I visited the mechatronics department of a technical college. They want an electric quad on tracks: the rider sits on it as on a youth quad, and it can also be driven by radio. It is for open days and teaching drives on their own training ground. They are ordering one machine, with no series to follow, and will look after it themselves.

It carries one instructed rider of up to 60 kg and 10 kg on a front rack. They want 8 to 12 km/h on the level, an hour at walking pace on one charge, turning on the spot, and a laden climb up a 10 degree grass bank. Their charging bench is 48 V, and drive power is set at 2 kW.

The ground is grass and gravel, so mean ground pressure must stay under 12 kPa. Cable covers 25 mm high cross the route and must not bottom the running gear. There must be 80 mm clear between the tracks. Expect rain and splashes, but no wading.

It travels in their van, so it may be at most 1,300 mm long, 1,100 mm wide and 1,000 mm high, and 100 kg empty.

The rider must be able to stop it, and so must a person walking behind. It has to hold on the bank with the power off. Feet and laces must not reach moving drive parts. Students must be able to repair a damaged track on site with hand tools.

The maker is a small special-vehicle workshop with saws, lathes, mills, a press brake and welding. Local suppliers do castings, gear cutting, laser and waterjet work, moulding in rubber and plastics, composites, 3D printing, heat treatment, upholstery, coating and circuit boards.

## Design

**What the bank and the turn demand**

I estimate 83 kg empty. With rider and luggage that is 153 kg, or 1,501 N. The 10 degree bank needs 1,501 × sin 10° = 261 N, plus about 150 N of rolling resistance, a tenth of the weight.

Turning on the spot is harder on each motor. With 644 mm of track on the ground and friction of 0.7, the turning moment is 0.7 × 1,501 × 0.644 / 4 = 169 N m. Tracks 766 mm apart then need 221 N each, or about 295 N with rolling resistance.

**Two motors, geared down once**

One motor with a differential and steering brakes can't drive the tracks in opposite directions. I use two 1 kW brushless motors with reversing controllers, which also suit radio driving.

A motor straight on the sprocket shaft would save a chain. But 6.4 N m at a 61.8 mm pitch radius gives only 207 N from both, less than the bank needs, and 1,500 rpm would mean 35 km/h. An 11:37 roller chain gives 20.6 N m (6.4 × 37/11, less about 4 %) at 446 rpm. That is 333 N per track and, at 384 mm a turn, 10.3 km/h.

The 20 mm C45 shaft, counted as 16.5 mm at its keyways, sees about 46 MPa of torsion at the 41 N m peak. Bending by the chain's and track's pull must still be added to that. The shaft runs in two sealed 6004 bearings astride the sprocket. The motors' slotted feet set the roller chains. Each chain's slack run would rub on the rear cross member, so a nylon slider carries it there.

**A track that opens at any pin**

A moulded rubber track would be quieter, but it needs its own mould for two loops, and one tear scraps a loop. A steel slat chain opens at a hinge pin, which answers the repair on site.

The standard slat-chain pitch of 38.1 mm would put ten pockets on a sprocket of this size, with a speed ripple of 1 − cos 18° = 4.9 %. A pitch of 32 mm gives twelve pockets and 3.4 %, so I have the chain made to order: 82 slats, 122 mm wide, 6.8 kg a side. Guide horns run between twin wheels. Mean pressure is 1,501 / (2 × 644 × 122) = 9.6 kPa.

**Keeping the track tight while the wheels move**

Wheels fixed to the hull would lift it by the full height of every cable cover. Instead, each side has two swing arms, each with a rocker and two twin-wheel stations. One wheel on a 25 mm cover raises the rocker's pin by half that.

Each shock stands directly on that pin, so the rider's weight doesn't bend the arm, which takes the side loads of turning and the rocker's stop. With the rider alone, I take 290 N on a front shock and 550 N on a rear one, which includes the taut track's upward pull on the outermost road wheels. With springs of 19 and 55 N/mm they settle 11 and 9 mm of a 40 mm stroke.

Full bump on both bogies shortens the loop by 52 mm. The idler follows on a spring-loaded slide with 40 mm forward travel, of which this uses 31. It goes back only 3 mm to a solid stop, so reverse drive can't collapse the spring. An M12 jack screw sets spring and stop together.

**Frame, hull and seat**

The main frame is a ladder of 20 × 40 × 1.5 mm S235 box tube. Welded liners keep bolts from crushing it. An aluminium tub below holds the battery low, and steel hangers take the arm brackets' load past its thin floor into the frame.

A separate upper frame carries body, saddle, rack and steering. It comes off after two eye bolts, two foot bolts, one plug and the brake cables.

The 20 mm square seat rails span 782 mm. With 600 N above the front seat bolts, each rail bends with 38 N m. At the bolt hole, without counting the welded liner, that is 38,000 / 284 = 134 MPa. S235 would leave a factor of about 1.7 to yield, which a jolt that doubles the load would use up. The seat rails are therefore S355, which gives 355 / 134 = 2.6 in the same size, and the frame gets a proof load before anyone rides.

On a plain saddle, a rider far back would unload the front bogies at 0.15 g, less than the 0.17 g of the 10 degree bank, and the quad would tip at 20 degrees. The saddle therefore has a 60 mm step that holds the rider about 130 mm further forward. That moves the centre of gravity by 130 × 60 / 143 = 55 mm. At my estimated height of 530 mm this adds 0.10 g, so the front bogies unload at 0.25 g. Tall riders have less room.

**Steering without a linkage**

The bar turns 25 degrees each way against two centring springs, and a Hall sensor tells the board what speed difference is wanted. The S355 column keeps its 19 mm through the top bush, because 600 N on the grips, 218 mm higher, bends it there with about 195 MPa. The controls clamp on 22.2 mm sleeves glued to the 19 mm bar.

**Keeping feet off the drive**

A footrest 92 mm wide would leave 46 mm of the track open beside the shoe, and all of it ahead and behind. Driving forward, that run would carry a foot to the idler. Each footrest is therefore a cover of 3 mm aluminium over the track's full width, 950 mm long, and two tabs on its outer lip are screwed to the outer beam. With 600 N on the middle of the lip I count 89 MPa and 3 mm of sag, and the track runs 20 mm below. The tread has grooves, because a lace could hang through slots.

A folded guard covers each roller chain above, outside and in front. The tracks' ends are still open. The guards that they need must be removable, so that a hinge pin can be reached there.

**Making one of each**

With one machine, most shapes come from cut stock:
- Brackets, outer beams and hull are laser cut, and most are folded.
- Pins, housings and spacers are turned.
- The nylon wheels are turned from billet, which avoids an injection mould.

Three two-part moulds serve all 32 tyres, whose ribs lock into grooves in the rims. The two large body panels are vacuum formed in 2.5 mm ASA, so their sides need draft and their openings are routed afterwards. Bumper, wings, lamp bezels and tank cover are printed in PA12, where undercuts cost no tooling.

**Power, stops and cables**

The 48 V, 20 Ah battery feeds an 80 A fuse, isolator and contactor, then both controllers. Key switch, bar switch and a mushroom button at the tail lie in series with the contactor's coil. Opening any of them drops the power, and the motors' spring-applied brakes close. The hand lever pulls two disc brakes by cable and cuts the speed signals.

Switchgear and board sit under a gasketed hood with a service lid in its left wall. The upper body's leads meet in a sealed splice and leave by one twelve-pole plug. The electric cables from the bar and the brake cables pass above the head plate, clear of the steering lever.

**Building and servicing it**

1. Weld and coat the frames. Fit the tub, battery and arm brackets.
2. Fit drive shafts, bogies, beams, rollers and idlers, then the footrests.
3. Close each track with its last pin and tension it.
4. Add deck, hood, motors, roller chains and chain guards.
5. Set the finished upper body on top and connect it.
6. Test direction, brakes and stops with the tracks off the ground.

**Against the brief**

- Rider 60 kg, rack 10 kg: to be tested by proof load.
- Speed 8 to 12 km/h: met, 10.3 km/h at rated motor speed.
- One hour at walking pace: to be tested. The battery holds 960 Wh, and I expect about 350 W (150 N at 1.4 m/s and 60 % efficiency).
- Turning on the spot and driving by radio: to be tested. Drive force suffices: at 95 kg empty, each track needs about 320 N, against 333 N rated and 663 N at peak. A receiver is fitted, but the firmware isn't written.
- 10 degree bank: to be tested. The drives give 667 N against about 410 N. With the rider back against the saddle's step, I estimate that the front bogies unload at 0.25 g, and this slope takes 0.17 g. The firmware must therefore limit acceleration to 0.05 g, and it must limit the slope. The rider must not sit up on the step: that is as far back as on a plain saddle and 60 mm higher, and the front bogies would unload at about 0.14 g. The step's flat top must therefore be reshaped so that nobody can sit on it. A tilt test must confirm the 0.25 g. The slats are smooth, so grip on wet grass is also open.
- 2 kW: met, two motors of 1 kW.
- 48 V charging bench: open. The college must say whether it suits a 48 V lithium-ion battery, a 5 A fuse and a three-contact plug.
- Ground pressure under 12 kPa: met, 9.6 kPa.
- 25 mm covers: met at a crawl, with about 26 mm of front shock stroke left under rider and full rack; to be tested at speed.
- 80 mm clearance: met, 93 mm under the arm ends.
- Length up to 1,300 mm: met, 1,144 mm, or 1,184 mm with the idlers fully forward.
- Width up to 1,100 mm: met, 944 mm over the idler axles.
- Height up to 1,000 mm: met, about 895 mm.
- Mass under 100 kg: to be tested on the scales. I estimate 83 kg, but the finished weight may approach 95 kg.
- Stopping by rider or follower: to be tested. Each has a switch that drops the power, but the motor brakes' torque and the stopping distance aren't known yet. Nobody walking behind can reach the tail button at 10.3 km/h, so the firmware needs a stop by radio or, whenever someone follows on foot, a walking-pace limit.
- Holding on the bank: to be tested. Each motor brake must hold about 2.4 N m, which the supplier has to confirm.
- Rain and splashes: to be tested. The chain guards are open below and behind, and the tub drains through open corners. Motors and battery still need a protection class in their specification.
- Feet and laces kept out: for the rider, to be tested with shoes and loose laces, the drives switched off. A 290 mm shoe ahead of the heel stud ends about 240 mm short of the cover's front edge. The tracks' ends are open, and so are the chain guards at the back, so whoever walks behind must keep clear of both. For that person the need is missed until both get removable guards, which aren't in the model yet.
- Track repair on site: to be tested at the first fitting. The track opens at a hinge pin, but it has to be drawn together against the tensioner's spring.

design.py (build123d, millimetres) builds the pieces and their assembly, and ends with product, the parts list, where each made piece names the folder of its shop programs. Its other words: bodies: what moves as one, the first standing still; joins: how the copies of a body hold; joints: a tree, each at 0 in the pose drawn; stops: copies that meet at the end of a range; loops: pins that close a linkage; couples: gears, screws, belts and cables; rolls: how it runs on the floor; springs: their two ends; cables: drawn only; order: each copy with the way it comes from, and how far; show: about six seconds of the product at work; along: threaded on before the wire is fixed; carries: the load of its use; yearly: how many are made in a year; spec: the ratings, loads, sizes and flows of such a product; drives: what moves each axis; tools: tool points with their payload. Part 1 of 4:

FILE: design.py
"""Electric tracked quad: a youth quad's body on a skid-steer chassis with two slat-chain tracks.

z is up, the nose points to -y and the rider's left hand is +x. On a track unit, u runs outward from the track's centre line.
"""

import math
from functools import cache

from build123d import *


# ---------------------------------------------------------------- sizes: tracks and wheels
TRACK_X = 383
TRACK_W, SLAT_T, SLAT_PITCH, SLATS, SLAT_GAP = 122, 2, 32, 82, 1.6
KNUCKLE_D, KNUCKLE_W, KNUCKLE_DROP = 9.6, 34, 3  # the hinge pins lie this far behind the slats
HORN_U, HORN_H, HORN_FOOT, HORN_TIP, HORN_LEAN = 24, 20, 20, 10, 3  # two guide horns on each slat run between the twin wheels
ROAD_D, END_D, TYRE_T, WHEEL_W, WHEEL_U = 160, 125, 6, 32, 26
RIB_W, RIB_H, TYRE_STRETCH = 8, 2, 1.5  # a tyre is stretched over its rim, and a rib in its bore drops into the rim's groove
HUB_D, HUB_BORE, RIM_T, DISH_DEPTH, DISH_R = 42, 26, 5, 11, 5
BACK_DISH_DEPTH = 14  # in the face toward the twin
ROLLER_D, ROLLER_TYRE_T, ROLLER_W, ROLLER_U = 64, 5, 28, 33
ROLLER_Y, ROLLER_Z, ROLLER_BEARING_U, ROLLER_SLEEVE_D, ROLLER_FLAT = 175, 325, 46, 15, 8
ROLLER_DISH = (14, 23, 4, 2)  # inner and outer radius, depth, corner
WHEEL_BEARING, ROLLER_BEARING, SHAFT_BEARING = (12, 32, 10), (8, 22, 7), (20, 42, 12)  # 6201, 608, 6004
BEARING_U, AXLE_D, COLLAR_D, AXLE_THREAD = 41, 12, 18, 19
ROAD_AXLE_U, IDLER_AXLE_U = 68, 89
NYLON_PRESS = 0.2
ROAD_Z = SLAT_T + ROAD_D / 2
BEAM_Z, IDLER_Y, DRIVE_Y = 292, -503, 508

# ---------------------------------------------------------------- track tensioner, between the idler's twins
# Both bogies at full bump shorten the loop by 52, which the idler takes up in 31. Its spring pushes with 330 N as drawn and 130 N at the end.
TAKE_UP, RECOIL = 40, 3  # the idler's travel ahead of where it stands with the arms hanging, and back to its solid stop
SLIDE_FLANGE, SLIDE_PLAY, SLOT_BACK = (28, 3), 0.4, 12
TENSION_COIL, TENSION_L, TENSION_D, TENSION_SEAT_T = (3.5, 15), 86, 32, 3  # wire and turns, fitted length, outside
PUSH_EYE, PUSH_D, PUSH_BORE, PUSH_LIP, PUSH_LIP_D, EYE_PRESS = 16, 22, 16, 15, 12.2, 0.04  # half the eye's length; the tube
JACK_HEAD_L, JACK_THREAD, JACK_HOLE = 8, 46, 19
BLOCK_Y, BLOCK_H = -374, 24

# ---------------------------------------------------------------- suspension
BOGIE_Y, PIN_Z, ROCKER_HALF, ROCKER_SWING = 209, 104, 113, 15
PIVOT_Y, PIVOT_Z, ARM_SWING = 35, 195, 13
ARM_X, ARM_W, ARM_WALL, ARM_CORNER, ARM_EYE_D, WELD_LAND = 286, 20, 2, 4, 22, 4
ARM_L = math.hypot(BOGIE_Y - PIVOT_Y, PIVOT_Z - PIN_Z)
PIVOT_L = 88  # a skid turn's 74 N m on a bogie puts 12 MPa on the two bushes
PIVOT_X = ARM_X + ARM_W / 2 + WELD_LAND - PIVOT_L / 2
BOSS_L, BOSS_BORE, BOSS_DEPTH, CROSS_PIN_D, CROSS_PIN_IN = 46, 16, 38, 6, 10
PLATE_T, ROCKER_U = 6, 11
BUSH_BORE, BUSH_D, BUSH_FLANGE, FLANGE_T = 12, 16, 20, 1
PIN_END_U, ROCKER_FLOAT, LEAD_IN = 33, 0.8, 0.5
PEG_R, PEG_D, PEG_PLAY, STOP_LEVER_U, STOP_LEVER_T = 32, 12, 0.3, -30, 8  # the rocker's stop
CHANNEL_T, BRACKET_GAP, BRACKET_BOLTS, BRACKET_WINDOW = 4, PIVOT_L + 2 * FLANGE_T + 0.4, (60, 112), (40, 84)
HANGER_X, HANGER_HALF = (214, 299), 74
SHOCK_L = BEAM_Z - PIN_Z
SHOCK_EYE, SPRING_D, SEAT_Z, SPRING_L, SEAT_T = (22, 21.6), 46, 29, 105, 5
FRONT_COIL, REAR_COIL = (5, 6.5), (6.5, 6.5)  # wire, turns

# ---------------------------------------------------------------- frame and hull
TUBE_W, TUBE_H, TUBE_WALL, TUBE_R = 20, 40, 1.5, 2.5
FRAME_TOP, FRAME_BOTTOM = BEAM_Z + TUBE_H / 2, BEAM_Z - TUBE_H / 2
INNER_U, INNER_BEAM_Y = -21, (-341, 392)
OUTER_U, FORK_U = 22, 64  # the inner faces of the outer beam and of its ends
FORK_TIP_Y, FORK_BACK_Y, FORK_H, PAD_Y, PAD_H = -555, -420, 68, 445, 74
FORK_BOLTS, REAR_BOLT_Y = (-322, -255), 300
CROSS_Y, MID_Y, REAR_Y, LONGERON_X = -295, 150, 330, 293
CROSS_HALF = TRACK_X + INNER_U - TUBE_W / 2
NOSE_Y, NOSE_HALF, NOSE_ANGLE = -452, 165, 50
VENT_SCREW_X, VENT_SCREW_Z, VENT_PILOT = 125, 283, 2.3
SIDE_BOLTS, DECK_SCREWS = (-230, -40, 110), (-200, 0, 250)
BRACKET_T, STEEL_T, BEARING_PLATE_T = 3, 5, 8
LINER_D, LINER_BORES, WELD_CHAMFER = 12, {6: 6.6, 8: 8.5}, 1.2  # sleeves welded into the tubes where bolts pass
LINER_HOLE = LINER_D + 0.1
TUB_T, TUB_Z, TUB_FLOOR_Y, TUB_RIM_Y = 2.5, 217, 192, 275
TUB_X = LONGERON_X + TUBE_W / 2
DECK_T, DECK_Y, HATCH = 1.5, (-432, 340), (260, 300, -52)  # hatch: width, length, middle
DECK_Z = FRAME_TOP + DECK_T
HOOD_X, HOOD_Y, HOOD_Z, HOOD_T, HOOD_FOOT = 150, (-380, 118), 440, 1.5, 22
HOOD_SCREWS, FOAM_T, FOAM_SQUEEZED, GASKET_STOP_D = (-345, -130, 40), 3, 2, 10
LID_AT, LID_OPENING, LID_SCREWS, LID_SIZE = (-240, 379), (220, 72), (220, 90), (244, 106)  # in the hood's left wall
REST_T, REST_Z, REST_Y, REST_SKIRT, REST_WALL_Y = 3, 382, (-474, 476), 338, 135  # each footrest covers its track
REST_X, REST_SCREWS = TRACK_X + FORK_U + PLATE_T + REST_T, (REST_Y[0] + 12, REST_Y[1] - 12)  # its lip lies on the outer beam's ends
GUARD_T, GUARD_X, GUARD_Y, GUARD_Z = 2, (262, 306, 330), (205, 570), 430  # over each roller chain: the x of its roof's edge, wall and foot
GUARD_SCREWS = [(320, 225), (320, 335), (320, 445)]
TREAD_X, TREAD_Y, TREAD_SLOT = (336, 366), range(-190, 111, 30), (28, 5)
HEEL_STUD = (388, 65)

# ---------------------------------------------------------------- drive
MOTOR_Y, MOTOR_Z, MOTOR_D, MOTOR_X = 246, 398, 156, (188, 254)
MOTOR_BOLTS_X, MOTOR_FOOT_T, ARMATURE_D = (202, 238), 4, 70
CHAIN_X, CHAIN_PITCH, CHAIN_LINKS, CHAIN_ROLLER, TOOTH_W = 279, 9.525, 84, 6.35, 5  # ISO 606 06B: 380 N of rated pull put 14 MPa on its pins
PINION_TEETH, WHEEL_TEETH, TOOTH_H, TOOTH_CHAMFER = 11, 37, 2.8, 1.2
SPROCKET_TEETH, SPROCKET_D, SPROCKET_W, SPROCKET_HUB, POCKET_D = 12, 125.3, 24, 40, 9.8
POCKET_SEAT = 65  # degrees to each side of a pocket's floor, from where its flanks run straight
SPROCKET_HOLES = (6, 37, 22)  # count, radius, diameter
SHAFT_D, WASHER_T, KEY_W, KEY_DEPTH, KEYWAY_TO = 20, 3, 6, 3.5, 12.8  # DIN 6885 key
SPROCKET_KEY, HUB_KEY = 45, 25
HOUSING_U, HOUSING_FLANGE, HOUSING_D, HOUSING_L, HOUSING_PCD = 56, 72, 48, 21, 62
DRIVE_HUB_D, DRIVE_HUB_L, DRIVE_HUB_PILOT, DISC_PCD = 54, 30, 34, 44  # six-bolt brake disc
DISC_D, DISC_T = 120, 2
HUB_X = CHAIN_X - TOOTH_W / 2 - DRIVE_HUB_L
PILOT_L = 3
SHAFT_X = HUB_X - PILOT_L
CALIPER_X, CALIPER_EARS = HUB_X - 18, (DRIVE_Y - 74, 25.5)  # a scooter caliper's ears, 51 apart and even about its pads
CALIPER_SLOT = 4  # sets the pads on the disc's track
CALIPER_ROOT_L = 22  # the caliper plate's root runs level under the motor's foot
CASING_STOP_AHEAD, CASING_STOP_T = 22, 6  # the seat of the cable's casing on a caliper, ahead of its arm
SLIDER_W, SLIDER_T, SLIDER_Z, SLIDER_SLOPE, SLIDER_SCREWS = 36, 18, (-8, 24.5), 30, (-10, 10)  # under each roller chain; heights from the tube's middle

# ---------------------------------------------------------------- upper frame and steering
SQUARE, BRACE = 20, 15
EYE_X, EYE_Z, EYE_D, EYE_L = 139, 333, 24, 30
TOP_TUBE_Z, TIE_Z, TIE_HALF, BRACE_ANGLE = 509, 402, 56, 30
RAIL_X, RAIL_TOP, RAIL_END = 74, 570, 520
RAIL_BOTTOM = RAIL_TOP - SQUARE
FOOT_BOLT_X = 105
HEAD_T, HEAD_TOP, HEAD_W = 5, 650, 64
COLUMN_Y, COLUMN_D, JOURNAL_D, COLUMN_Z, STEER = -204, 19, 16, 520, 25
HEAD_SCREWS, TOP_BUSH_D, TOP_BUSH_L, HEAD_BUSH_D, HEAD_BUSH_L, COLUMN_FLOAT = (46, 19), 22, 8, 20, HEAD_T + 0.5, 0.3
LEVER_T, LEVER_W, LEVER_L, LEVER_HUB, STOP_R, ANCHOR_Y = 12, 14, 56, 30, 44, -310
LEVER_Z = RAIL_BOTTOM - HEAD_BUSH_L - COLUMN_FLOAT - LEVER_T
ANCHOR_Z, ANCHOR_D, NECK_D, NECK_L = LEVER_Z - 12, 11, 7.5, 3
CENTRING_WIRE, CENTRING_D = 2.5, 20  # the two springs give 0.37 N m a degree, which is 33 N at a grip on full lock
SENSOR_Z, SENSOR_SCREW_Y, SENSOR_SOCKET = 506, 44, 11
BAR_D, BAR_WALL, BAR_R, BAR_Z = 19, 1.5, 38, 783
BAR_PATH = [(76, COLUMN_Y, BAR_Z), (108, COLUMN_Y, 863), (287, -150, 870)]
CROSSBAR_D, CROSSBAR_Z = 6, 836
CLAMP_X, CLAMP_H, CAP_H, CLAMP_W, CLAMP_L, CLAMP_PITCH, BAR_PLATE_T = 28, 18, 15, 16, 44, 30, 6
BAR_PLATE_Z = BAR_Z - CLAMP_H - BAR_PLATE_T
GUSSET = (13, 28, 4)  # width, height, thickness
GRIP_L, GRIP_D = 92, 26
CONTROL_BORE, BAR_SLEEVE_L = 22.2, 50  # the controls clamp on sleeves of the standard 7/8 inch bar's size

# ---------------------------------------------------------------- body
SKIN_T = 2.5
COWL_Z, SEAM_Y, TAIL_Z, TAIL_END = 540, -118, 460, 540
# The inside of each panel, as half ribs from the middle out, nose to tail.
COWL_RIBS = [
    [(0, -474, 515), (45, -474, 515), (62, -473, 515), (84, -470, 515), (98, -486, 515), (120, -484, 515), (165, -466, 515), (208, -434, 505), (240, -411, 470), (256, -399, 430)],
    [(0, -470, 560), (45, -470, 560), (62, -469, 560), (84, -466, 560), (98, -480, 560), (120, -477, 560), (165, -458, 560), (210, -425, 560), (248, -390, 540), (263, -376, 480)],
    [(0, -464, 610), (42, -463, 610), (60, -460, 608), (84, -455, 598), (100, -463, 600), (124, -456, 608), (168, -432, 620), (216, -398, 628), (256, -364, 608), (269, -352, 515)],
    [(0, -460, 624), (42, -459, 624), (60, -455, 621), (84, -447, 607), (103, -452, 612), (127, -445, 622), (170, -422, 636), (219, -388, 644), (259, -354, 626), (271, -344, 515)],
    [(0, -425, 635), (46, -424, 634), (65, -422, 631), (90, -418, 614), (112, -416, 620), (134, -410, 636), (176, -392, 652), (226, -358, 658), (264, -332, 646), (273, -322, 515)],
    [(0, -350, 650), (52, -350, 649), (76, -350, 645), (104, -345, 620), (128, -338, 626), (150, -335, 650), (188, -325, 663), (236, -305, 666), (267, -290, 660), (275, -290, 515)],
    [(0, -305, 650), (60, -305, 650), (90, -305, 650), (112, -292, 618), (138, -284, 622), (162, -280, 646), (198, -270, 664), (240, -255, 667), (268, -245, 658), (276, -245, 515)],
    [(0, -255, 650), (60, -255, 650), (94, -250, 650), (114, -232, 615), (142, -222, 612), (168, -216, 628), (204, -208, 642), (242, -200, 646), (267, -194, 628), (275, -190, 515)],
    [(0, -185, 650), (60, -185, 650), (96, -185, 650), (118, -180, 612), (146, -172, 590), (172, -168, 592), (204, -164, 596), (238, -164, 596), (262, -166, 580), (270, -160, 490)],
    [(0, -140, 650), (60, -140, 650), (98, -140, 650), (122, -138, 612), (148, -136, 572), (168, -134, 548), (194, -134, 535), (222, -136, 522), (246, -142, 495), (256, -143, 440)],
    [(0, -100, 650), (60, -100, 650), (98, -100, 650), (124, -100, 612), (148, -100, 570), (160, -104, 520), (178, -110, 480), (204, -118, 455), (228, -128, 430), (242, -134, 390)],
]
TAIL_RIBS = [  # the seventh and eighth points make the crease round each fender's flare
    [(0, -135, 650), (60, -135, 650), (98, -135, 650), (123, -135, 612), (148, -135, 571), (161, -135, 530), (163, -135, 514), (165, -135, 504), (166, -135, 495), (170, -135, 465), (174, -135, 430)],
    [(0, -70, 650), (60, -70, 650), (98, -70, 650), (122, -70, 612), (144, -70, 570), (155, -70, 530), (157, -70, 514), (159, -70, 504), (160, -70, 495), (164, -70, 465), (168, -70, 430)],
    [(0, -10, 650), (60, -10, 650), (94, -10, 650), (114, -10, 608), (133, -10, 566), (143, -10, 528), (145, -10, 513), (147, -10, 503), (148, -10, 495), (151, -10, 465), (154, -10, 430)],
    [(0, 35, 600), (65, 35, 600), (96, 35, 598), (113, 35, 580), (128, 35, 555), (139, 35, 524), (141, 35, 510), (143, 35, 500), (144, 35, 492), (148, 35, 462), (152, 35, 430)],
    [(0, 70, 570), (70, 70, 570), (102, 70, 570), (116, 70, 568), (129, 70, 550), (141, 70, 520), (144, 70, 505), (147, 70, 499), (148, 70, 490), (154, 68, 460), (160, 66, 425)],
    [(0, 130, 570), (80, 130, 570), (108, 130, 570), (122, 130, 572), (140, 130, 562), (166, 130, 530), (189, 127, 508), (197, 127, 507), (202, 126, 500), (236, 120, 465), (250, 114, 410)],
    [(0, 200, 570), (85, 200, 570), (115, 200, 570), (128, 200, 592), (160, 198, 594), (198, 194, 572), (219, 191, 557), (227, 190, 557), (238, 188, 548), (257, 184, 512), (264, 176, 420)],
    [(0, 290, 570), (85, 290, 570), (118, 290, 570), (130, 290, 608), (165, 285, 614), (205, 280, 612), (214, 279, 608), (222, 278, 611), (242, 275, 604), (257, 270, 578), (265, 270, 430)],
    [(0, 390, 570), (85, 390, 570), (118, 390, 570), (132, 390, 614), (165, 390, 624), (205, 390, 628), (215, 390, 628), (222, 390, 628), (243, 390, 628), (257, 390, 606), (265, 390, 430)],
    [(0, 490, 570), (85, 490, 570), (118, 490, 570), (132, 490, 610), (165, 490, 620), (200, 490, 622), (209, 490, 621), (219, 490, 620), (234, 490, 619), (250, 490, 596), (260, 490, 430)],
    [(0, 560, 570), (85, 560, 570), (118, 560, 570), (130, 560, 596), (155, 560, 604), (185, 560, 604), (190, 560, 603), (200, 560, 602), (210, 560, 600), (224, 560, 576), (236, 560, 430)],
]
# Trim lines seen from the side (y, z, corner radius), each with the x at which it begins.
COWL_ARCHES = [
    (170, [(-457, 528), (-365, 612), (-340, 612), (-340, 510), (-457, 510)]),
    (230, [(-380, 510), (-380, 598), (-365, 612), (-330, 636, 80), (-275, 650, 90), (-230, 635, 90), (-182, 599, 8), (-182, 510)]),
]
TAIL_ARCHES = [(140, [(-135, 455), (95, 476, 60), (150, 497, 60), (215, 510, 50), (240, 536), (270, 567, 70), (327, 581, 150), (445, 590, 300), (570, 574), (570, 435), (-135, 435)])]
# Trim lines seen from the front (x, z, corner radius).
FLAP_CUT, FLAP_CUT_Y = [(152, 527), (295, 618), (295, 510), (152, 510)], -200
EYE = [(216, 641, 3.5), (173, 632, 90), (135, 615, 30), (119, 593, 60), (100, 551, 3.5), (136, 555, 90), (171, 562, 25), (193, 592, 90)]
GRILLE = [(-39, 594, 3.5), (-29, 555, 8), (29, 555, 8), (39, 594, 3.5), (19, 594, 3.5), (13, 573, 2), (-13, 573, 2), (-19, 594, 3.5)]
WINDOW_Y = -384
STAY_X, STAY_Y, STAY_Z, STAY_PAD, BUFFER = 226, -288, 662.3, 30, (20, 3)  # under each front fender's crown
LAMP_X, LAMP_Z, LAMP_D, LAMP_Y, LAMP_L = 154, 591, 50, -388, 34
TANK_Y, TANK_HALF, TANK_TOP, TANK_WALL, DOME = (-277, -42), (58, 72), 695, 3, (-103, 54, 17)  # dome: y, radius, rise
TANK_SCREWS, TANK_SEAT, KEY_AT, CABLE_HOLE = (46, -72), 4.5, (-42, -168), (24, -253, 20)
SEAT_ROWS = [(5, 52, 660), (60, 72, 650), (150, 92, 622), (300, 104, 627), (410, 105, 634), (475, 100, 645), (520, 88, 641), (538, 74, 620)]  # y, half width, top
SEAT_STEP = (390, 525, 70, 694)  # behind the rider: front, back, half width, top
SEAT_BOLTS, PAN_T, SEAT_POCKET = (170, 470), 2, (14, 10)
RACK_Z, RACK_D, RACK_WALL, RACK_R, RACK_BAR_D, POST_D = 685, 14, 1.5, 28, 12, 12
RACK_FRONT = [(256, -262), (256, -325), (190, -398), (100, -428)]
RACK_REAR = [(256, -262), (256, -200), (140, -200), (85, -294)]
RACK_BARS_X, POST_HOLE = (45, 168), 18
BUMPER_X, BUMPER_WALL, BUMPER_BOLT_X, BUMPER_LEAN, WING_SCREWS = 94, 3.5, 75, 30, (108, 138)

# ---------------------------------------------------------------- electrics
BATTERY, BATTERY_Y, STRAP_Y, STRAP_T = (160, 250, 100), -55, (-125, 15), 2
STRAP_BOLT_X = BATTERY[0] / 2 + 18
CONTROLLER, CONTROLLER_AT, CONTROLLER_HOLES, CONTROLLER_FLANGE = (80, 150, 42), (56, 230), (92, 110), (104, 130, 3)  # on the open deck between the motors
SHELF_Y, SHELF = -243, {"Contactor": (0, 44), "Fuse": (88, 50), "Converter": (-88, 56)}  # x, screw pitch
BOARD, BOARD_Y, BOARD_HOLES, STANDOFF_H = (140, 60, 1.6), -341, (132, 52), 8
ISOLATOR_AT, SOCKET_AT, BODY_SOCKET_Z, CHARGE_FUSE_AT = (-70, 400), (0, 400), 405, (45, -75)
DECK_GROMMET, GROMMET_HOLE = (132, 182), 24
STOP_Z, RECEIVER_Y, SPLICE_Y = 528, -308, -138
PLUGS = {"supply": (-45, -23, 2), "right drive": (-15, -23, 4), "left drive": (15, -23, 5), "coil": (45, -23, 3), "body": (0, 23, 12), "inhibit": (45, 23, 2)}

SIDES = {"right": -1, "left": 1}
ENDS = {"front": -1, "rear": 1}
BASE = (Align.CENTER, Align.CENTER, Align.MIN)
CUT = Mode.SUBTRACT


# ================================================================ sketches and features that many pieces use
def tan(degrees):
    return math.tan(math.radians(degrees))


def polar(radius, degrees):
    return radius * math.cos(math.radians(degrees)), radius * math.sin(math.radians(degrees))


def outline(corners, plane=Plane.XY):
    """A closed sketch through corners (a, b) or (a, b, radius)."""
    with BuildSketch() as flat:
        with BuildLine():
            Polyline(*[c[:2] for c in corners], close=True)
        make_face()
        for a, b, r in (c for c in corners if c[2:] and c[2]):
            fillet(flat.vertices().sort_by_distance((a, b, 0))[0], r)
    face = flat.face()
    return plane * (face if face.normal_at().Z > 0 else -face)


def both_halves(half):
    """The corners of an outline that is symmetric about a = 0."""
    return [*half, *[(-c[0], *c[1:]) for c in reversed(half) if c[0]]]


def lengthwise(half):
    """The corners of an outline that is symmetric about b = 0."""
    return [*half, *[(c[0], -c[1], *c[2:]) for c in reversed(half) if c[1]]]


def half_section(*corners):
    """The section of a turned piece from corners (diameter, z) or (diameter, z, chamfer)."""
    spots, points = [Vector(c[0] / 2, c[1]) for c in corners], []
    for k, (spot, corner) in enumerate(zip(spots, corners)):
        neighbours = spots[k - 1], spots[(k + 1) % len(spots)]
        points += [spot + (n - spot).normalized() * corner[2] for n in neighbours] if corner[2:] else [spot]
    return outline([(p.X, p.Y) for p in points], Plane.XZ)


def folded(line, t, plane, radius=None):
    """The section of a bent sheet: one face follows the line, and the metal lies to its left."""
    spots = [Vector(p) for p in line]
    ways = [(b - a).normalized() for a, b in zip(spots, spots[1:])]
    r, near, far = radius or t, [], []
    for spot, before, after in zip(spots, [ways[0], *ways], [*ways, ways[-1]]):
        turn = before.cross(after).Z
        other = spot + Vector(-before.Y - after.Y, before.X + after.X) * (t / (1 + before.dot(after)))
        near.append((spot.X, spot.Y, 0 if abs(turn) < 1e-9 else r + t * (turn > 0)))
        far.append((other.X, other.Y, 0 if abs(turn) < 1e-9 else r + t * (turn < 0)))
    return outline(near + far[::-1], plane)


def rod(d, start, end, mode=Mode.ADD):
    """A round feature from one point to another."""
    start, end = Vector(start), Vector(end)
    add(Solid.make_cylinder(d / 2, (end - start).length, Plane(start, z_dir=end - start)), mode=mode)


def block(xs, ys, zs, mode=Mode.ADD):
    """A square feature between two values on each axis."""
    with Locations((min(xs), min(ys), min(zs))):
        Box(*(abs(b - a) for a, b in (xs, ys, zs)), align=Align.MIN, mode=mode)


def holes(d, spots, plane=Plane.XY, reach=(-1000, 1000)):
    """Holes square to the plane."""
    add([Solid.make_cylinder(d / 2, reach[1] - reach[0], Plane(plane.from_local_coords((*p, reach[0])), plane.x_dir, plane.z_dir)) for p in spots], mode=CUT)


def ring_of(count, diameter, start=0):
    return [polar(diameter / 2, start + 360 * k / count) for k in range(count)]


def corners_of(width, length, x=0, y=0):
    return [(x + a * width / 2, y + b * length / 2) for a in (-1, 1) for b in (-1, 1)]


def window(size, corner, plane, depth):
    """A rounded opening about the plane's origin."""
    with BuildSketch(plane) as opening:
        RectangleRounded(*size, corner)
    extrude(opening.sketch, depth, mode=CUT)


def box_tube(length, w=TUBE_W, h=TUBE_H, mitres=(0, 0), wall=TUBE_WALL, corner=TUBE_R):
    """A sawn length of box tube along X from 0, w wide and h high."""
    with BuildPart() as tube:
        with BuildSketch(Plane.YZ.offset(-h)):
            RectangleRounded(w, h, corner)
            RectangleRounded(w - 2 * wall, h - 2 * wall, corner - wall, mode=CUT)
        extrude(amount=length + 2 * h)
        first, last = (w * tan(m) for m in mitres)
        extrude(outline([(-first, -w), (length - last, -w), (length + last, w), (first, w)]), h, both=True, mode=Mode.INTERSECT)
    return tube.part


def bent_tube(points, d, wall, radius):
    """Round tube bent at one radius through its corner points."""
    spots = [Vector(p) for p in points]
    with BuildPart() as tube:
        with BuildLine() as centre:
            last = spots[0]
            for before, spot, after in zip(spots, spots[1:], spots[2:]):
                into, out = (spot - before).normalized(), (after - spot).normalized()
                leg = radius * tan(into.get_angle(out) / 2)
                Line(last, spot - into * leg)
                last = spot + out * leg
                TangentArc(spot - into * leg, last, tangent=into)
            Line(last, spots[-1])
        with BuildSketch(Plane(spots[0], z_dir=spots[1] - spots[0])):
            Circle(d / 2)
            Circle(d / 2 - wall, mode=CUT)
        sweep(path=centre.wire())
    return tube.part


def sleeve(d, bore, length, edge=0.4):
    with BuildPart() as piece:
        revolve(half_section((bore, 0), (d, 0, edge), (d, length, edge), (bore, length)))
    return piece.part


def pitch_radius(pitch, teeth):
    return pitch / 2 / math.sin(math.pi / teeth)


def chain_pins(wheels, count):
    """The pins of a taut chain round wheels (y, z, radius), listed anticlockwise; the first pin lies behind the first wheel."""
    normals = [math.atan2(b[1] - a[1], b[0] - a[0]) - math.acos((a[2] - b[2]) / math.dist(a[:2], b[:2])) for a, b in zip(wheels, wheels[1:] + wheels[:1])]
    on = lambda wheel, angle: Vector(wheel[0] + wheel[2] * math.cos(angle), wheel[1] + wheel[2] * math.sin(angle))
    runs = []
    for k, wheel in enumerate(wheels):
        a, b = on(wheel, normals[k]), on(wheels[(k + 1) % len(wheels)], normals[k])
        runs.append(((normals[k] - normals[k - 1]) % math.tau * wheel[2], lambda s, w=wheel, start=normals[k - 1]: on(w, start + s / w[2])))
        runs.append(((b - a).length, lambda s, a=a, way=(b - a).normalized(): a + way * s))
    total = sum(length for length, _ in runs)

    def point(s):
        s = (s + -normals[-1] % math.tau * wheels[0][2]) % total
        for length, place in runs:
            if s <= length:
                break
            s -= length
        return place(s)

    pitch = total / count
    for _ in range(4):
        along = [0]
        for _ in range(count):
            step = pitch
            for _ in range(3):
                step += pitch - (point(along[-1] + step) - point(along[-1])).length
            along.append(along[-1] + step)
        pitch *= total / along[-1]
    return [point(s) for s in along[:-1]]


def phase(pins, wheel):
    """The angle at which a chain's most deeply seated pin lies on a wheel."""
    pin = min((p - Vector(wheel[:2]) for p in pins), key=lambda p: p.length)
    return math.degrees(math.atan2(pin.Y, pin.X))


def chain_teeth(teeth):
    """The outline of a wheel for the roller chain, with a gap on +X."""
    r, seat, step = pitch_radius(CHAIN_PITCH, teeth), CHAIN_ROLLER / 2 + 0.15, 360 / teeth
    gap = [Vector(r, 0) + Vector(polar(seat, 180 + a)) for a in (62, 0, -62)]
    tips = [Vector(polar(r + TOOTH_H, side * (step / 2 - math.degrees(0.7 / r)))) for side in (-1, 1)]
    with BuildSketch() as wheel:
        with BuildLine():
            for k in range(teeth):
                a, b, c, before, after, following = (p.rotate(Axis.Z, k * step) for p in (*gap, *tips, tips[0].rotate(Axis.Z, step)))
                Line(before, a)
                ThreePointArc(a, b, c)
                Polyline(c, after, following)
        make_face()
    return wheel.sketch


def keyway(length):
    block((0, KEYWAY_TO), (-KEY_W / 2, KEY_W / 2), (-length, length), CUT)


def fair(points):
    return Edge.make_bspline(points, [0, 0, *range(len(points) - 1), *[len(points) - 2] * 2], 2)


def draped(ribs):
    """The smooth face that a panel's ribs span."""
    lines = [fair(line).geom_adaptor() for line in zip(*(both_halves(rib[::-1]) for rib in ribs))]
    return Shell.make_loft([Wire([fair([Vector(line.Value(k / 4)) for line in lines])]) for k in range(4 * len(ribs) - 7)]).face()


def flipped(corners, side):
    return [(side * c[0], *c[1:]) for c in corners]


# ================================================================ wheels and axles
def dish(radii, z, depth, corner):
    """A recess in a wheel's face at z; a negative depth goes down."""
    revolve(outline([(radii[0], z), (radii[0], z + depth, corner), (radii[1], z + depth, corner), (radii[1], z)], Plane.XZ), mode=CUT)


def rim(d, width):
    """The corners of a rim's section, with the groove for the tyre's rib."""
    a, b = (width - RIB_W) / 2, (width + RIB_W) / 2
    return (d, 0, 1), (d, a), (d - 2 * RIB_H, a), (d - 2 * RIB_H, b), (d, b), (d, width, 1)


def dish_radii(tyre_d, hub=HUB_D):
    return hub / 2, tyre_d / 2 - TYRE_T - RIM_T


def bearing_wheel(tyre_d):
    """A land between its two bearings holds the wheel both ways."""
    seat, land, floor = WHEEL_BEARING[1] - NYLON_PRESS, WHEEL_BEARING[2], BEARING_U - WHEEL_U
    with BuildPart() as wheel:
        revolve(half_section((seat, 0, 0.5), *rim(tyre_d - 2 * TYRE_T, WHEEL_W), (seat, WHEEL_W, 1), (seat, floor), (HUB_BORE, floor), (HUB_BORE, land), (seat, land)))
        dish(dish_radii(tyre_d), WHEEL_W, -DISH_DEPTH, DISH_R)
        dish(dish_radii(tyre_d), 0, BACK_DISH_DEPTH, DISH_R)
    return wheel.part


def make_road_wheel():
    return bearing_wheel(ROAD_D)


def make_idler_wheel():
    return bearing_wheel(END_D)


def make_support_wheel():
    """Carries the slats beside the sprocket; its narrow outer hub meets the bearing's inner ring."""
    with BuildPart() as wheel:
        revolve(half_section((SHAFT_D + 0.1, 0, 0.5), *rim(END_D - 2 * TYRE_T, WHEEL_W), (SHAFT_D + 0.1, WHEEL_W, 0.5)))
        dish(dish_radii(END_D, HUB_BORE), WHEEL_W, -DISH_DEPTH, DISH_R)
        dish(dish_radii(END_D), 0, BACK_DISH_DEPTH, DISH_R)
    return wheel.part


def make_return_roller():
    seat, land, floor = ROLLER_BEARING[1] - NYLON_PRESS, ROLLER_BEARING[2], ROLLER_BEARING_U - ROLLER_U
    with BuildPart() as roller:
        revolve(half_section((seat, 0, 0.5), *rim(ROLLER_D - 2 * ROLLER_TYRE_T, ROLLER_W), (seat, ROLLER_W, 0.5), (seat, floor), (17, floor), (17, land), (seat, land)))
        dish(ROLLER_DISH[:2], ROLLER_W, -ROLLER_DISH[2], ROLLER_DISH[3])
    return roller.part


def tyre(d, t, width):
    """As moulded: its bore is smaller than its rim."""
    bore, a, b = (d - TYRE_STRETCH) / 2 - t, (width - RIB_W) / 2 + 0.2, (width + RIB_W) / 2 - 0.2
    with BuildPart() as ring:
        revolve(outline([(bore, 0), (d / 2, 0, t - 2), (d / 2, width, t - 2), (bore, width), (bore, b), (bore - RIB_H, b, 0.5), (bore - RIB_H, a, 0.5), (bore, a)], Plane.XZ))
    return ring.part


def make_road_tyre():
    return tyre(ROAD_D, TYRE_T, WHEEL_W)


def make_end_tyre():
    return tyre(END_D, TYRE_T, WHEEL_W)


def make_roller_tyre():
    return tyre(ROLLER_D, ROLLER_TYRE_T, ROLLER_W)


def axle(collar, end, d=COLLAR_D):
    """A fixed axle with a collar in the middle and M12 at both ends."""
    with BuildPart() as pin:
        revolve(half_section((0, -end), (AXLE_D, -end, 1.2), (AXLE_D, -collar), (d, -collar, 0.4), (d, collar, 0.4), (AXLE_D, collar), (AXLE_D, end, 1.2), (0, end)))
    return pin.part


def make_road_axle():
    return axle(ROCKER_U, ROAD_AXLE_U)


def make_idler_axle():
    return axle(WHEEL_U, IDLER_AXLE_U, COLLAR_D + EYE_PRESS)


def make_wheel_spacer():
    return sleeve(COLLAR_D, AXLE_D + 0.2, WHEEL_U - ROCKER_U - PLATE_T)


def make_wheel_bearing_spacer():
    return sleeve(COLLAR_D, AXLE_D + 0.2, BEARING_U - WHEEL_U - WHEEL_BEARING[2])


def make_roller_bearing_spacer():
    return sleeve(12, 8.2, ROLLER_BEARING_U - ROLLER_U - ROLLER_BEARING[2])


def make_idler_spacer():
    """Its neck slides in the fork's slot: the axle's nut clamps the bearings through it, and leaves the fork free."""
    bore, start, face, end = AXLE_D + 0.2, BEARING_U + WHEEL_BEARING[2], FORK_U - SLIDE_PLAY, FORK_U + PLATE_T + SLIDE_PLAY
    flange, back = SLIDE_FLANGE[0], face - SLIDE_FLANGE[1]
    with BuildPart() as spacer:
        revolve(half_section((bore, start), (COLLAR_D, start, 0.4), (COLLAR_D, back), (flange, back, 0.5), (flange, face, 0.5), (COLLAR_D, face), (COLLAR_D, end, 0.4), (bore, end)))
    return spacer.part


def make_roller_sleeve():
    """Its thick part is welded on top of the inner beam, and is flat above, where the horns pass; an M8 bolt clamps a roller's bearings to each end."""
    boss, a, b, end, d = 2 * (ROLLER_Z - FRAME_TOP), INNER_U - TUBE_W / 2, INNER_U + TUBE_W / 2, ROLLER_U, ROLLER_SLEEVE_D
    with BuildPart() as piece:
        revolve(half_section((8.2, -end), (12, -end, 0.3), (12, a), (boss, a, 1), (boss, b, 1), (d, b), (d, end - 2, 0.5), (12, end - 2), (12, end, 0.3), (8.2, end)))
        block((ROLLER_FLAT, boss), (-boss, boss), (a, b), CUT)
    return piece.part


# ================================================================ track tensioner: z runs back from the idler's axis
TENSION_SEAT = PUSH_EYE + TENSION_L
PUSH_END = TENSION_SEAT - RECOIL
PUSH_FLOOR = PUSH_END - PUSH_LIP
JACK_END = BLOCK_Y - IDLER_Y + JACK_HOLE - 6
DRILL_SLOPE = tan(20) / 2  # of a carbide drill's point, on the diameter


def make_push_tube():
    """Its eye is pressed on the idler's axle. It carries the spring, slides on the greased jack screw and so keeps the axle square.
    Its end meets the spring's seat when the drive pulls the idler back, and its lip meets the screw's head before the axle can leave its slots."""
    with BuildPart() as tube:
        revolve(half_section((PUSH_BORE, -PUSH_EYE), (TENSION_D, -PUSH_EYE, 1), (TENSION_D, PUSH_EYE, 0.5), (PUSH_D, PUSH_EYE), (PUSH_D, PUSH_END, 1),
                             (PUSH_LIP_D, PUSH_END), (PUSH_LIP_D, PUSH_FLOOR + (PUSH_BORE - PUSH_LIP_D) * DRILL_SLOPE), (PUSH_BORE, PUSH_FLOOR)))
        holes(COLLAR_D, [(0, 0)], Plane.YZ)
    return tube.part


def make_jack_screw():
    """It stands fast in the tension block. The nut on its M12 thread sets the spring and the stop together, and takes up wear."""
    head, cone = PUSH_BORE - 0.2, lambda d: PUSH_FLOOR - TAKE_UP + (PUSH_BORE - d) * DRILL_SLOPE
    start = PUSH_FLOOR - TAKE_UP - JACK_HEAD_L
    with BuildPart() as screw:
        revolve(half_section((0, start), (head, start, 0.5), (head, cone(head)), (AXLE_D, cone(AXLE_D)), (AXLE_D, JACK_END, 1.2), (0, JACK_END)))
    return screw.part


def make_tension_seat():
    return sleeve(TENSION_D, AXLE_D + 0.5, TENSION_SEAT_T)


def make_tension_block():
    """Clamped between inner fork and outer beam, it takes the track's pull into the frame behind their joggles; x runs along the vehicle and z outward."""
    root, back = INNER_U + TUBE_W / 2 + PLATE_T, FORK_BOLTS[0] + 12
    plan = [(BLOCK_Y, OUTER_U, 2), (BLOCK_Y, root - 8, 2), (BLOCK_Y + 15, root - 8, 4), (BLOCK_Y + 25, root, 9), (back, root, 2), (back, OUTER_U, 2)]
    with BuildPart() as piece:
        extrude(outline(plan, Plane.XZ), BLOCK_H / 2, both=True)
        holes(AXLE_D, [(0, 0)], Plane.YZ, (BLOCK_Y, BLOCK_Y + JACK_HOLE))
        holes(8.5, [(FORK_BOLTS[0], 0)])
    return piece.part


# ================================================================ suspension
def make_rocker_plate():
    """The stop peg runs in its curved slot, and meets the slot's ends; the plate stays clear of the shock."""
    drop, swing = ROAD_Z - PIN_Z, ROCKER_SWING - math.degrees(PEG_PLAY / PEG_R)
    with BuildPart() as plate:
        extrude(outline(both_halves([(0, 18, 40), (ROCKER_HALF + 15, drop + 11, 12), (ROCKER_HALF + 15, drop - 17, 13), (42, -28, 30), (20, -PEG_R - 16, 14)])), PLATE_T)
        with BuildSketch():
            SlotArc(Edge.make_circle(PEG_R, start_angle=270 - swing, end_angle=270 + swing), PEG_D + 2 * PEG_PLAY)
        extrude(amount=PLATE_T, mode=CUT)
        holes(AXLE_D + 0.2, [(-ROCKER_HALF, drop), (ROCKER_HALF, drop)])
        holes(BUSH_D, [(0, 0)])
    return plate.part


def flanged_bush(bore, d, flange, length):
    with BuildPart() as bush:
        revolve(half_section((bore, FLANGE_T, 0.3), (flange, FLANGE_T), (flange, 0), (d + 0.04, 0), (d + 0.04, -length, 0.4), (bore, -length, 0.3)))
    return bush.part


def make_pivot_bush():
    return flanged_bush(BUSH_BORE, BUSH_D, BUSH_FLANGE, PLATE_T)


def make_swing_arm():
    """Square tube along X, notched to the pivot tube and to the boss; its vent lies underneath."""
    with BuildPart() as arm:
        add(box_tube(ARM_L, ARM_W, ARM_W, wall=ARM_WALL, corner=ARM_CORNER))
        holes(ARM_EYE_D, [(0, 0), (ARM_L, 0)])
        holes(3, [(0, ARM_L / 2)], Plane.ZX, (0, ARM_W))
    return arm.part


def make_pivot_tube():
    with BuildPart() as tube:
        revolve(half_section((BUSH_D, 0, LEAD_IN), (ARM_EYE_D, 0, 0.4), (ARM_EYE_D, PIVOT_L, 0.4), (BUSH_D, PIVOT_L, LEAD_IN)))
    return tube.part


BOSS_U = ARM_X - ARM_W / 2 - WELD_LAND + BOSS_L - TRACK_X  # its mouth
JOURNAL_U = ROCKER_U + PLATE_T + FLANGE_T + ROCKER_FLOAT / 2


def make_arm_boss():
    """The rocker pin's socket; its mouth lies on z = 0."""
    with BuildPart() as boss:
        revolve(half_section((0, -BOSS_L), (ARM_EYE_D, -BOSS_L, 1), (ARM_EYE_D, 0, 0.4), (BOSS_BORE, 0, LEAD_IN), (BOSS_BORE, -BOSS_DEPTH), (0, -BOSS_DEPTH - BOSS_BORE / 2 / tan(59))))
        holes(CROSS_PIN_D, [(0, -CROSS_PIN_IN)], Plane.YZ)
    return boss.part


def make_rocker_pin():
    """A cross pin locks it in the arm's boss. It carries the rocker's two bushes with the shock's eye between them, and its nut clamps a thick washer on the journal's square end."""
    start, journal, spigot = BOSS_U - BOSS_DEPTH + 2, BUSH_BORE - 0.06, BOSS_BORE - 0.04
    with BuildPart() as pin:
        revolve(half_section((0, start), (spigot, start, 0.5), (spigot, BOSS_U), (COLLAR_D, BOSS_U, 0.2), (COLLAR_D, -JOURNAL_U, 0.4),
                             (journal, -JOURNAL_U), (journal, JOURNAL_U, 0.2), (8, JOURNAL_U), (8, PIN_END_U, 1), (0, PIN_END_U)))
        holes(CROSS_PIN_D, [(0, BOSS_U - CROSS_PIN_IN)], Plane.YZ)
    return pin.part


def make_stop_lever():
    """Welded on the rocker pin, it takes the rocker's 62 N m at either stop into the arm."""
    with BuildPart() as lever:
        extrude(outline(lengthwise([(-15, 17, 14), (PEG_R + 12, 11, 10)])), STOP_LEVER_T)
        holes(COLLAR_D + 0.2, [(0, 0)])
        holes(PEG_D + 0.2, [(PEG_R, 0)])
    return lever.part


def make_stop_peg():
    start, end = STOP_LEVER_U - WELD_LAND, -ROCKER_U
    with BuildPart() as peg:
        revolve(half_section((0, start), (PEG_D, start, 0.5), (PEG_D, end, 0.5), (0, end)))
    return peg.part


def make_pivot_sleeve():
    return sleeve(BUSH_BORE - 0.06, 8.2, BRACKET_GAP, 0.3)


def make_arm_bracket():
    """A channel under the tub's corner that holds both arms of a side; two rows of bolts take its tilting moment."""
    a, depth = BRACKET_GAP / 2 + CHANNEL_T, TUB_Z - PIVOT_Z
    with BuildPart() as bracket:
        extrude(folded([(a, -depth - 14), (a, 0), (-a, 0), (-a, -depth - 14)], CHANNEL_T, Plane.XZ), 68, both=True)
        extrude(outline(both_halves([(68, 1), (68, -18, 4), (PIVOT_Y + 12, -depth - 14, 10)]), Plane.YZ), a, both=True, mode=Mode.INTERSECT)
        window(BRACKET_WINDOW, 10, Plane.XY, -CHANNEL_T)
        holes(8.2, [(-PIVOT_Y, -depth), (PIVOT_Y, -depth)], Plane.YZ)
        holes(6.6, corners_of(*BRACKET_BOLTS), reach=(-CHANNEL_T, 0))
    return bracket.part


def make_shock_sleeve():
    a, b = INNER_U + TUBE_W / 2, ROCKER_U
    with BuildPart() as piece:
        revolve(half_section((8.2, a), (BUSH_BORE - 0.06, a, 0.3), (BUSH_BORE - 0.06, b), (COLLAR_D, b, 0.4), (COLLAR_D, OUTER_U, 0.4), (8.2, OUTER_U)))
    return piece.part


# ================================================================ track beams: x along the vehicle, z outward
PAD_HOLES = [(DRIVE_Y + a, b) for a, b in ring_of(4, HOUSING_PCD, 45)]
BEAM_BOLTS = (*FORK_BOLTS, -BOGIE_Y, BOGIE_Y, REAR_BOLT_Y)
FORK_END = [(FORK_TIP_Y, FORK_H / 2, 8), (FORK_BACK_Y - 38, FORK_H / 2, 10), (FORK_BACK_Y - 16, TUBE_H / 2, 8)]
PAD_END = [(PAD_Y + 10, TUBE_H / 2, 8), (PAD_Y + 30, PAD_H / 2, 10), (DRIVE_Y + PAD_H / 2, PAD_H / 2, 12)]


def idler_slot():
    with BuildSketch() as slot:
        with Locations(((FORK_TIP_Y - 20 + IDLER_Y + SLOT_BACK) / 2, 0)):
            SlotCenterToCenter(IDLER_Y + SLOT_BACK - FORK_TIP_Y + 20, COLLAR_D + 2 * SLIDE_PLAY)
    extrude(slot.sketch, 100, both=True, mode=CUT)


def bearing_pad():
    holes(HOUSING_D + 0.4, [(DRIVE_Y, 0)])  # with room for the powder coat
    holes(5.5, PAD_HOLES)


def make_outer_beam():
    run = (FORK_U - OUTER_U) / tan(28)
    line = [(FORK_TIP_Y, FORK_U), (FORK_BACK_Y, FORK_U), (FORK_BACK_Y + run, OUTER_U), (PAD_Y - run, OUTER_U), (PAD_Y, FORK_U), (DRIVE_Y + PAD_H / 2, FORK_U)]
    with BuildPart() as beam:
        extrude(folded(line, PLATE_T, Plane.XZ, 10), PAD_H, both=True)
        extrude(outline(lengthwise(FORK_END + PAD_END)), 100, both=True, mode=Mode.INTERSECT)
        idler_slot()
        bearing_pad()
        holes(9, [(y, 0) for y in BEAM_BOLTS])
        holes(5, [(y, 0) for y in REST_SCREWS])  # tapped for the footrest's tabs
    return beam.part


def make_inner_fork():
    root, back = INNER_U + TUBE_W / 2, FORK_BOLTS[1] + 18
    line = [(FORK_TIP_Y, -FORK_U - PLATE_T), (FORK_BACK_Y + 5, -FORK_U - PLATE_T), (INNER_BEAM_Y[0] - 4, root), (back, root)]
    with BuildPart() as fork:
        extrude(folded(line, PLATE_T, Plane.XZ, 10), PAD_H, both=True)
        extrude(outline(lengthwise(FORK_END + [(back, TUBE_H / 2, 6)])), 100, both=True, mode=Mode.INTERSECT)
        idler_slot()
        holes(9, [(y, 0) for y in FORK_BOLTS])
    return fork.part


def make_bearing_plate():
    t, start = BEARING_PLATE_T, REAR_Y + 20
    root = INNER_U - TUBE_W / 2 - t
    line = [(start, root), (PAD_Y - (FORK_U + t + root) / tan(35), root), (PAD_Y, -FORK_U - t), (DRIVE_Y + PAD_H / 2, -FORK_U - t)]
    with BuildPart() as plate:
        extrude(folded(line, t, Plane.XZ, 10), PAD_H, both=True)
        extrude(outline(lengthwise([(start, TUBE_H / 2 - 4, 3), (PAD_Y + 10, TUBE_H / 2 - 4, 8), *PAD_END[1:]])), 100, both=True, mode=Mode.INTERSECT)
        bearing_pad()
    return plate.part


def make_fork_spacer():
    return sleeve(COLLAR_D, 8.5, OUTER_U - INNER_U - TUBE_W / 2 - PLATE_T)


def make_beam_spacer():
    return sleeve(COLLAR_D, 8.5, OUTER_U - INNER_U - TUBE_W / 2)


# ================================================================ drive
SHAFT_BEARING_U = WHEEL_U + WHEEL_W
SHAFT_END_U = SHAFT_BEARING_U + SHAFT_BEARING[2]
SHAFT_START_U, SHAFT_HOLE = SHAFT_X - TRACK_X, 22
SHAFT_KEYS = [(0, SPROCKET_KEY), (HUB_X + DRIVE_HUB_L / 2 - TRACK_X, HUB_KEY)]


def make_bearing_housing():
    flange, floor, seat = FORK_U - HOUSING_U, SHAFT_BEARING_U - HOUSING_U + SHAFT_BEARING[2], SHAFT_BEARING[1] - 0.02  # N7
    with BuildPart() as housing:
        revolve(half_section((seat, 0, 0.5), (HOUSING_FLANGE, 0, 0.5), (HOUSING_FLANGE, flange, 0.5), (HOUSING_D, flange), (HOUSING_D, HOUSING_L, 2),
                             (34, HOUSING_L, 0.5), (34, floor), (seat, floor)))
        holes(5, ring_of(4, HOUSING_PCD, 45))
    return housing.part


def make_drive_shaft():
    """A washer, screwed tight on each end, holds all that is strung on it."""
    with BuildPart() as shaft:
        revolve(half_section((0, SHAFT_START_U), (SHAFT_D, SHAFT_START_U, 1), (SHAFT_D, SHAFT_END_U, 1), (0, SHAFT_END_U)))
        with BuildSketch(Plane.YZ.offset(SHAFT_D / 2 - KEY_DEPTH)):
            for z, length in SHAFT_KEYS:
                with Locations((0, z)):
                    SlotOverall(length, KEY_W, rotation=90)
        extrude(amount=KEY_W, mode=CUT)
        for start in (SHAFT_START_U, SHAFT_END_U - SHAFT_HOLE):
            holes(8, [(0, 0)], reach=(start, start + SHAFT_HOLE))
    return shaft.part


def make_shaft_washer():
    return sleeve(HUB_BORE, 8.5, WASHER_T)


def make_hub_spacer():
    return sleeve(HUB_BORE, SHAFT_D + 0.2, TRACK_X - SHAFT_END_U - HUB_X - DRIVE_HUB_L - PILOT_L)


SPROCKET_SCREW_Z = (WHEEL_U + SPROCKET_W / 2) / 2


def pocket_line(d):
    """Flank, floor and flank of the pocket on +X, for a floor of this diameter; the flanks lean so that a knuckle swings in clear."""
    centre = Vector(pitch_radius(SLAT_PITCH, SPROCKET_TEETH), 0)
    a, floor, b = (centre + Vector(polar(d / 2, 180 + angle)) for angle in (POCKET_SEAT, 0, -POCKET_SEAT))
    return a + Vector(polar(10, POCKET_SEAT - 90)), a, floor, b, b + Vector(polar(10, 90 - POCKET_SEAT))

def make_track_sprocket():
    """Its pockets take the knuckles of the slat chain."""
    a, bore = SPROCKET_W / 2, SHAFT_D + 0.02
    with BuildPart() as sprocket:
        revolve(half_section((bore, -WHEEL_U, 0.5), (SPROCKET_HUB, -WHEEL_U, 0.5), (SPROCKET_HUB, -a), (SPROCKET_D, -a, 1), (SPROCKET_D, a, 1),
                             (SPROCKET_HUB, a), (SPROCKET_HUB, WHEEL_U, 0.5), (bore, WHEEL_U, 0.5)))
        with BuildSketch(mode=Mode.PRIVATE) as pocket:
            with BuildLine():
                points = pocket_line(POCKET_D)
                ThreePointArc(*points[1:4])
                Polyline(*points[3:], *points[:2])
            make_face()
        with BuildSketch(), PolarLocations(0, SPROCKET_TEETH):
            add(pocket.sketch)
        extrude(amount=a, both=True, mode=CUT)
        holes(SPROCKET_HOLES[2], ring_of(SPROCKET_HOLES[0], 2 * SPROCKET_HOLES[1], 30))
        keyway(WHEEL_U)
        rod(6, (0, 0, SPROCKET_SCREW_Z), (SPROCKET_HUB, 0, SPROCKET_SCREW_Z), CUT)
    return sprocket.part


DISC_HOLES = ring_of(6, DISC_PCD, 30)


def make_drive_hub():
    """The brake disc centres on one end and the chain wheel on the other."""
    bore, pilot, end = SHAFT_D + 0.02, DRIVE_HUB_PILOT - 0.2, DRIVE_HUB_L
    with BuildPart() as hub:
        revolve(half_section((bore, -PILOT_L, 0.5), (pilot, -PILOT_L, 0.5), (pilot, 0), (DRIVE_HUB_D, 0, 0.5), (DRIVE_HUB_D, end, 0.5), (pilot, end),
                             (pilot, end + PILOT_L, 0.5), (bore, end + PILOT_L, 0.5)))
        holes(5.5, DISC_HOLES)
        keyway(2 * end)
        rod(6, (0, 0, end / 2), (DRIVE_HUB_D, 0, end / 2), CUT)
    return hub.part


def chain_wheel_blank():
    with BuildPart() as blank:
        extrude(chain_teeth(WHEEL_TEETH), TOOTH_W)
        holes(DRIVE_HUB_PILOT, [(0, 0)])
        holes(5.5, DISC_HOLES)
        holes(20, ring_of(6, 72))
    return blank.part


def make_chain_wheel():
    """Its teeth are chamfered on both faces, to lead the chain on."""
    flat = 2 * (pitch_radius(CHAIN_PITCH, WHEEL_TEETH) + TOOTH_H - TOOTH_CHAMFER / tan(30))
    with BuildPart() as wheel:
        add(chain_wheel_blank())
        revolve(half_section((0, 0), (flat, 0), (flat + TOOTH_W / tan(30), TOOTH_W / 2), (flat, TOOTH_W), (0, TOOTH_W)), mode=Mode.INTERSECT)
    return wheel.part


def make_caliper_plate():
    """Its root is welded into both corners of the tube and dressed flush, so that the tube's top and bottom walls take the brake's torque."""
    (y, z), root = CALIPER_EARS, REAR_Y + TUBE_W / 2
    with BuildPart() as plate:
        extrude(outline(lengthwise([(root, TUBE_H / 2), (root + CALIPER_ROOT_L, TUBE_H / 2, 10), (y - 20, z + 10, 10), (y + 11, z + 10, 8), (y + 11, 17, 3), (y - 8, 17, 5)])), STEEL_T)
        with BuildSketch(), Locations((y, -z), (y, z)):
            SlotCenterToCenter(CALIPER_SLOT, 6.6)
        extrude(amount=STEEL_T, mode=CUT)
        window((44, 18), 8, Plane((y - 44, 0, 0)), STEEL_T)
    return plate.part


def make_chain_slider():
    """It carries the roller chain's slack run over the rear cross member."""
    low, high = SLIDER_Z
    with BuildPart() as slider:
        extrude(outline([(0, low), (SLIDER_T, low), (SLIDER_T, high - SLIDER_T * tan(SLIDER_SLOPE), 2), (0, high, 2)], Plane.YZ), SLIDER_W / 2, both=True)
        holes(4.5, [(x, 0) for x in SLIDER_SCREWS], Plane.XZ)
    return slider.part


# ================================================================ main frame
LONGERON_START = CROSS_Y + TUBE_W / 2
LONGERON_L = REAR_Y - CROSS_Y - TUBE_W
MID_HALF = LONGERON_X - TUBE_W / 2
DIAGONAL_L = (CROSS_Y - TUBE_W / 2 - NOSE_Y) / math.sin(math.radians(NOSE_ANGLE))
MOTOR_BOLT_SPOTS = [side * x for side in (-1, 1) for x in MOTOR_BOLTS_X]
SLIDER_SCREW_SPOTS = [side * CHAIN_X + x for side in (-1, 1) for x in SLIDER_SCREWS]
TOP_WALL = (TUBE_H / 2 - 3, TUBE_H)
PILOT_D = 3.3  # for 4.2 tapping screws
CROSS_SCREWS_X = (-230, 230)


def make_front_cross_member():
    with BuildPart() as tube:
        add(box_tube(2 * CROSS_HALF))
        holes(PILOT_D, [(CROSS_HALF + x, 0) for x in CROSS_SCREWS_X], reach=TOP_WALL)
    return tube.part


def make_middle_cross_member():
    with BuildPart() as tube:
        add(box_tube(2 * MID_HALF))
        holes(LINER_HOLE, [(MID_HALF + x, 0) for x in MOTOR_BOLT_SPOTS])
    return tube.part


def make_rear_cross_member():
    with BuildPart() as tube:
        add(box_tube(2 * CROSS_HALF))
        holes(LINER_HOLE, [(CROSS_HALF + x, 0) for x in MOTOR_BOLT_SPOTS])
        holes(LINER_HOLE, [(CROSS_HALF + side * FOOT_BOLT_X, 0) for side in (-1, 1)])
        holes(PILOT_D, [(CROSS_HALF + x, 0) for x in SLIDER_SCREW_SPOTS], Plane.XZ, (-TUBE_W, 0))
    return tube.part


def make_longeron():
    with BuildPart() as tube:
        add(box_tube(LONGERON_L))
        holes(LINER_HOLE, [(y - LONGERON_START, 0) for y in SIDE_BOLTS], Plane.XZ)
        holes(PILOT_D, [(y - LONGERON_START, 0) for y in DECK_SCREWS], reach=TOP_WALL)
    return tube.part


def make_inner_beam():
    with BuildPart() as tube:
        add(box_tube(INNER_BEAM_Y[1] - INNER_BEAM_Y[0]))
        holes(LINER_HOLE, [(y - INNER_BEAM_Y[0], 0) for y in BEAM_BOLTS], Plane.XZ)
    return tube.part


NOSE_MITRES, DIAGONAL_MITRES = (NOSE_ANGLE / 2, -NOSE_ANGLE / 2), (NOSE_ANGLE / 2, NOSE_ANGLE - 90)
DIAGONAL_SCREW = 60


def make_nose_tube():
    """Two screws close its welding vents."""
    with BuildPart() as tube:
        add(box_tube(2 * NOSE_HALF, mitres=NOSE_MITRES))
        holes(VENT_PILOT, [(NOSE_HALF + side * VENT_SCREW_X, VENT_SCREW_Z - BEAM_Z) for side in (-1, 1)], Plane.XZ, (0, TUBE_W))
    return tube.part


def make_nose_diagonal():
    with BuildPart() as tube:
        add(box_tube(DIAGONAL_L, mitres=DIAGONAL_MITRES))
        holes(PILOT_D, [(DIAGONAL_SCREW, 0)])  # a deck screw above, a drain below
    return tube.part


def liner(bolt, length):
    """Chamfered for the weld, which is dressed flush with the tube."""
    return sleeve(LINER_D, LINER_BORES[bolt], length, WELD_CHAMFER)


def make_short_liner_m6():
    return liner(6, TUBE_W)


def make_long_liner_m6():
    return liner(6, TUBE_H)


def make_short_liner_m8():
    return liner(8, TUBE_W)


def make_long_liner_m8():
    return liner(8, TUBE_H)


LUG_HALF = EYE_L / 2 + 0.2 + BRACKET_T


def make_eye_lug():
    high = EYE_Z - FRAME_TOP
    with BuildPart() as lug:
        extrude(folded([(-LUG_HALF, high + 13), (-LUG_HALF, 0), (LUG_HALF, 0), (LUG_HALF, high + 13)], BRACKET_T, Plane.XZ), 13, both=True)
        extrude(outline(both_halves([(13, -1), (13, high + 13, 12)]), Plane.YZ), 30, both=True, mode=Mode.INTERSECT)
        holes(10.5, [(0, high)], Plane.YZ)
    return lug.part


# ================================================================ hull, drawn where it stands
FLOOR_Z = TUB_Z + TUB_T
BRACKET_SPOTS = [p for side in (-1, 1) for p in corners_of(*BRACKET_BOLTS, side * PIVOT_X)]
CONTROLLER_SCREWS = [p for side in (-1, 1) for p in corners_of(*CONTROLLER_HOLES, side * CONTROLLER_AT[0], CONTROLLER_AT[1])]
STRAP_BOLTS = [(side * STRAP_BOLT_X, y) for y in STRAP_Y for side in (-1, 1)]
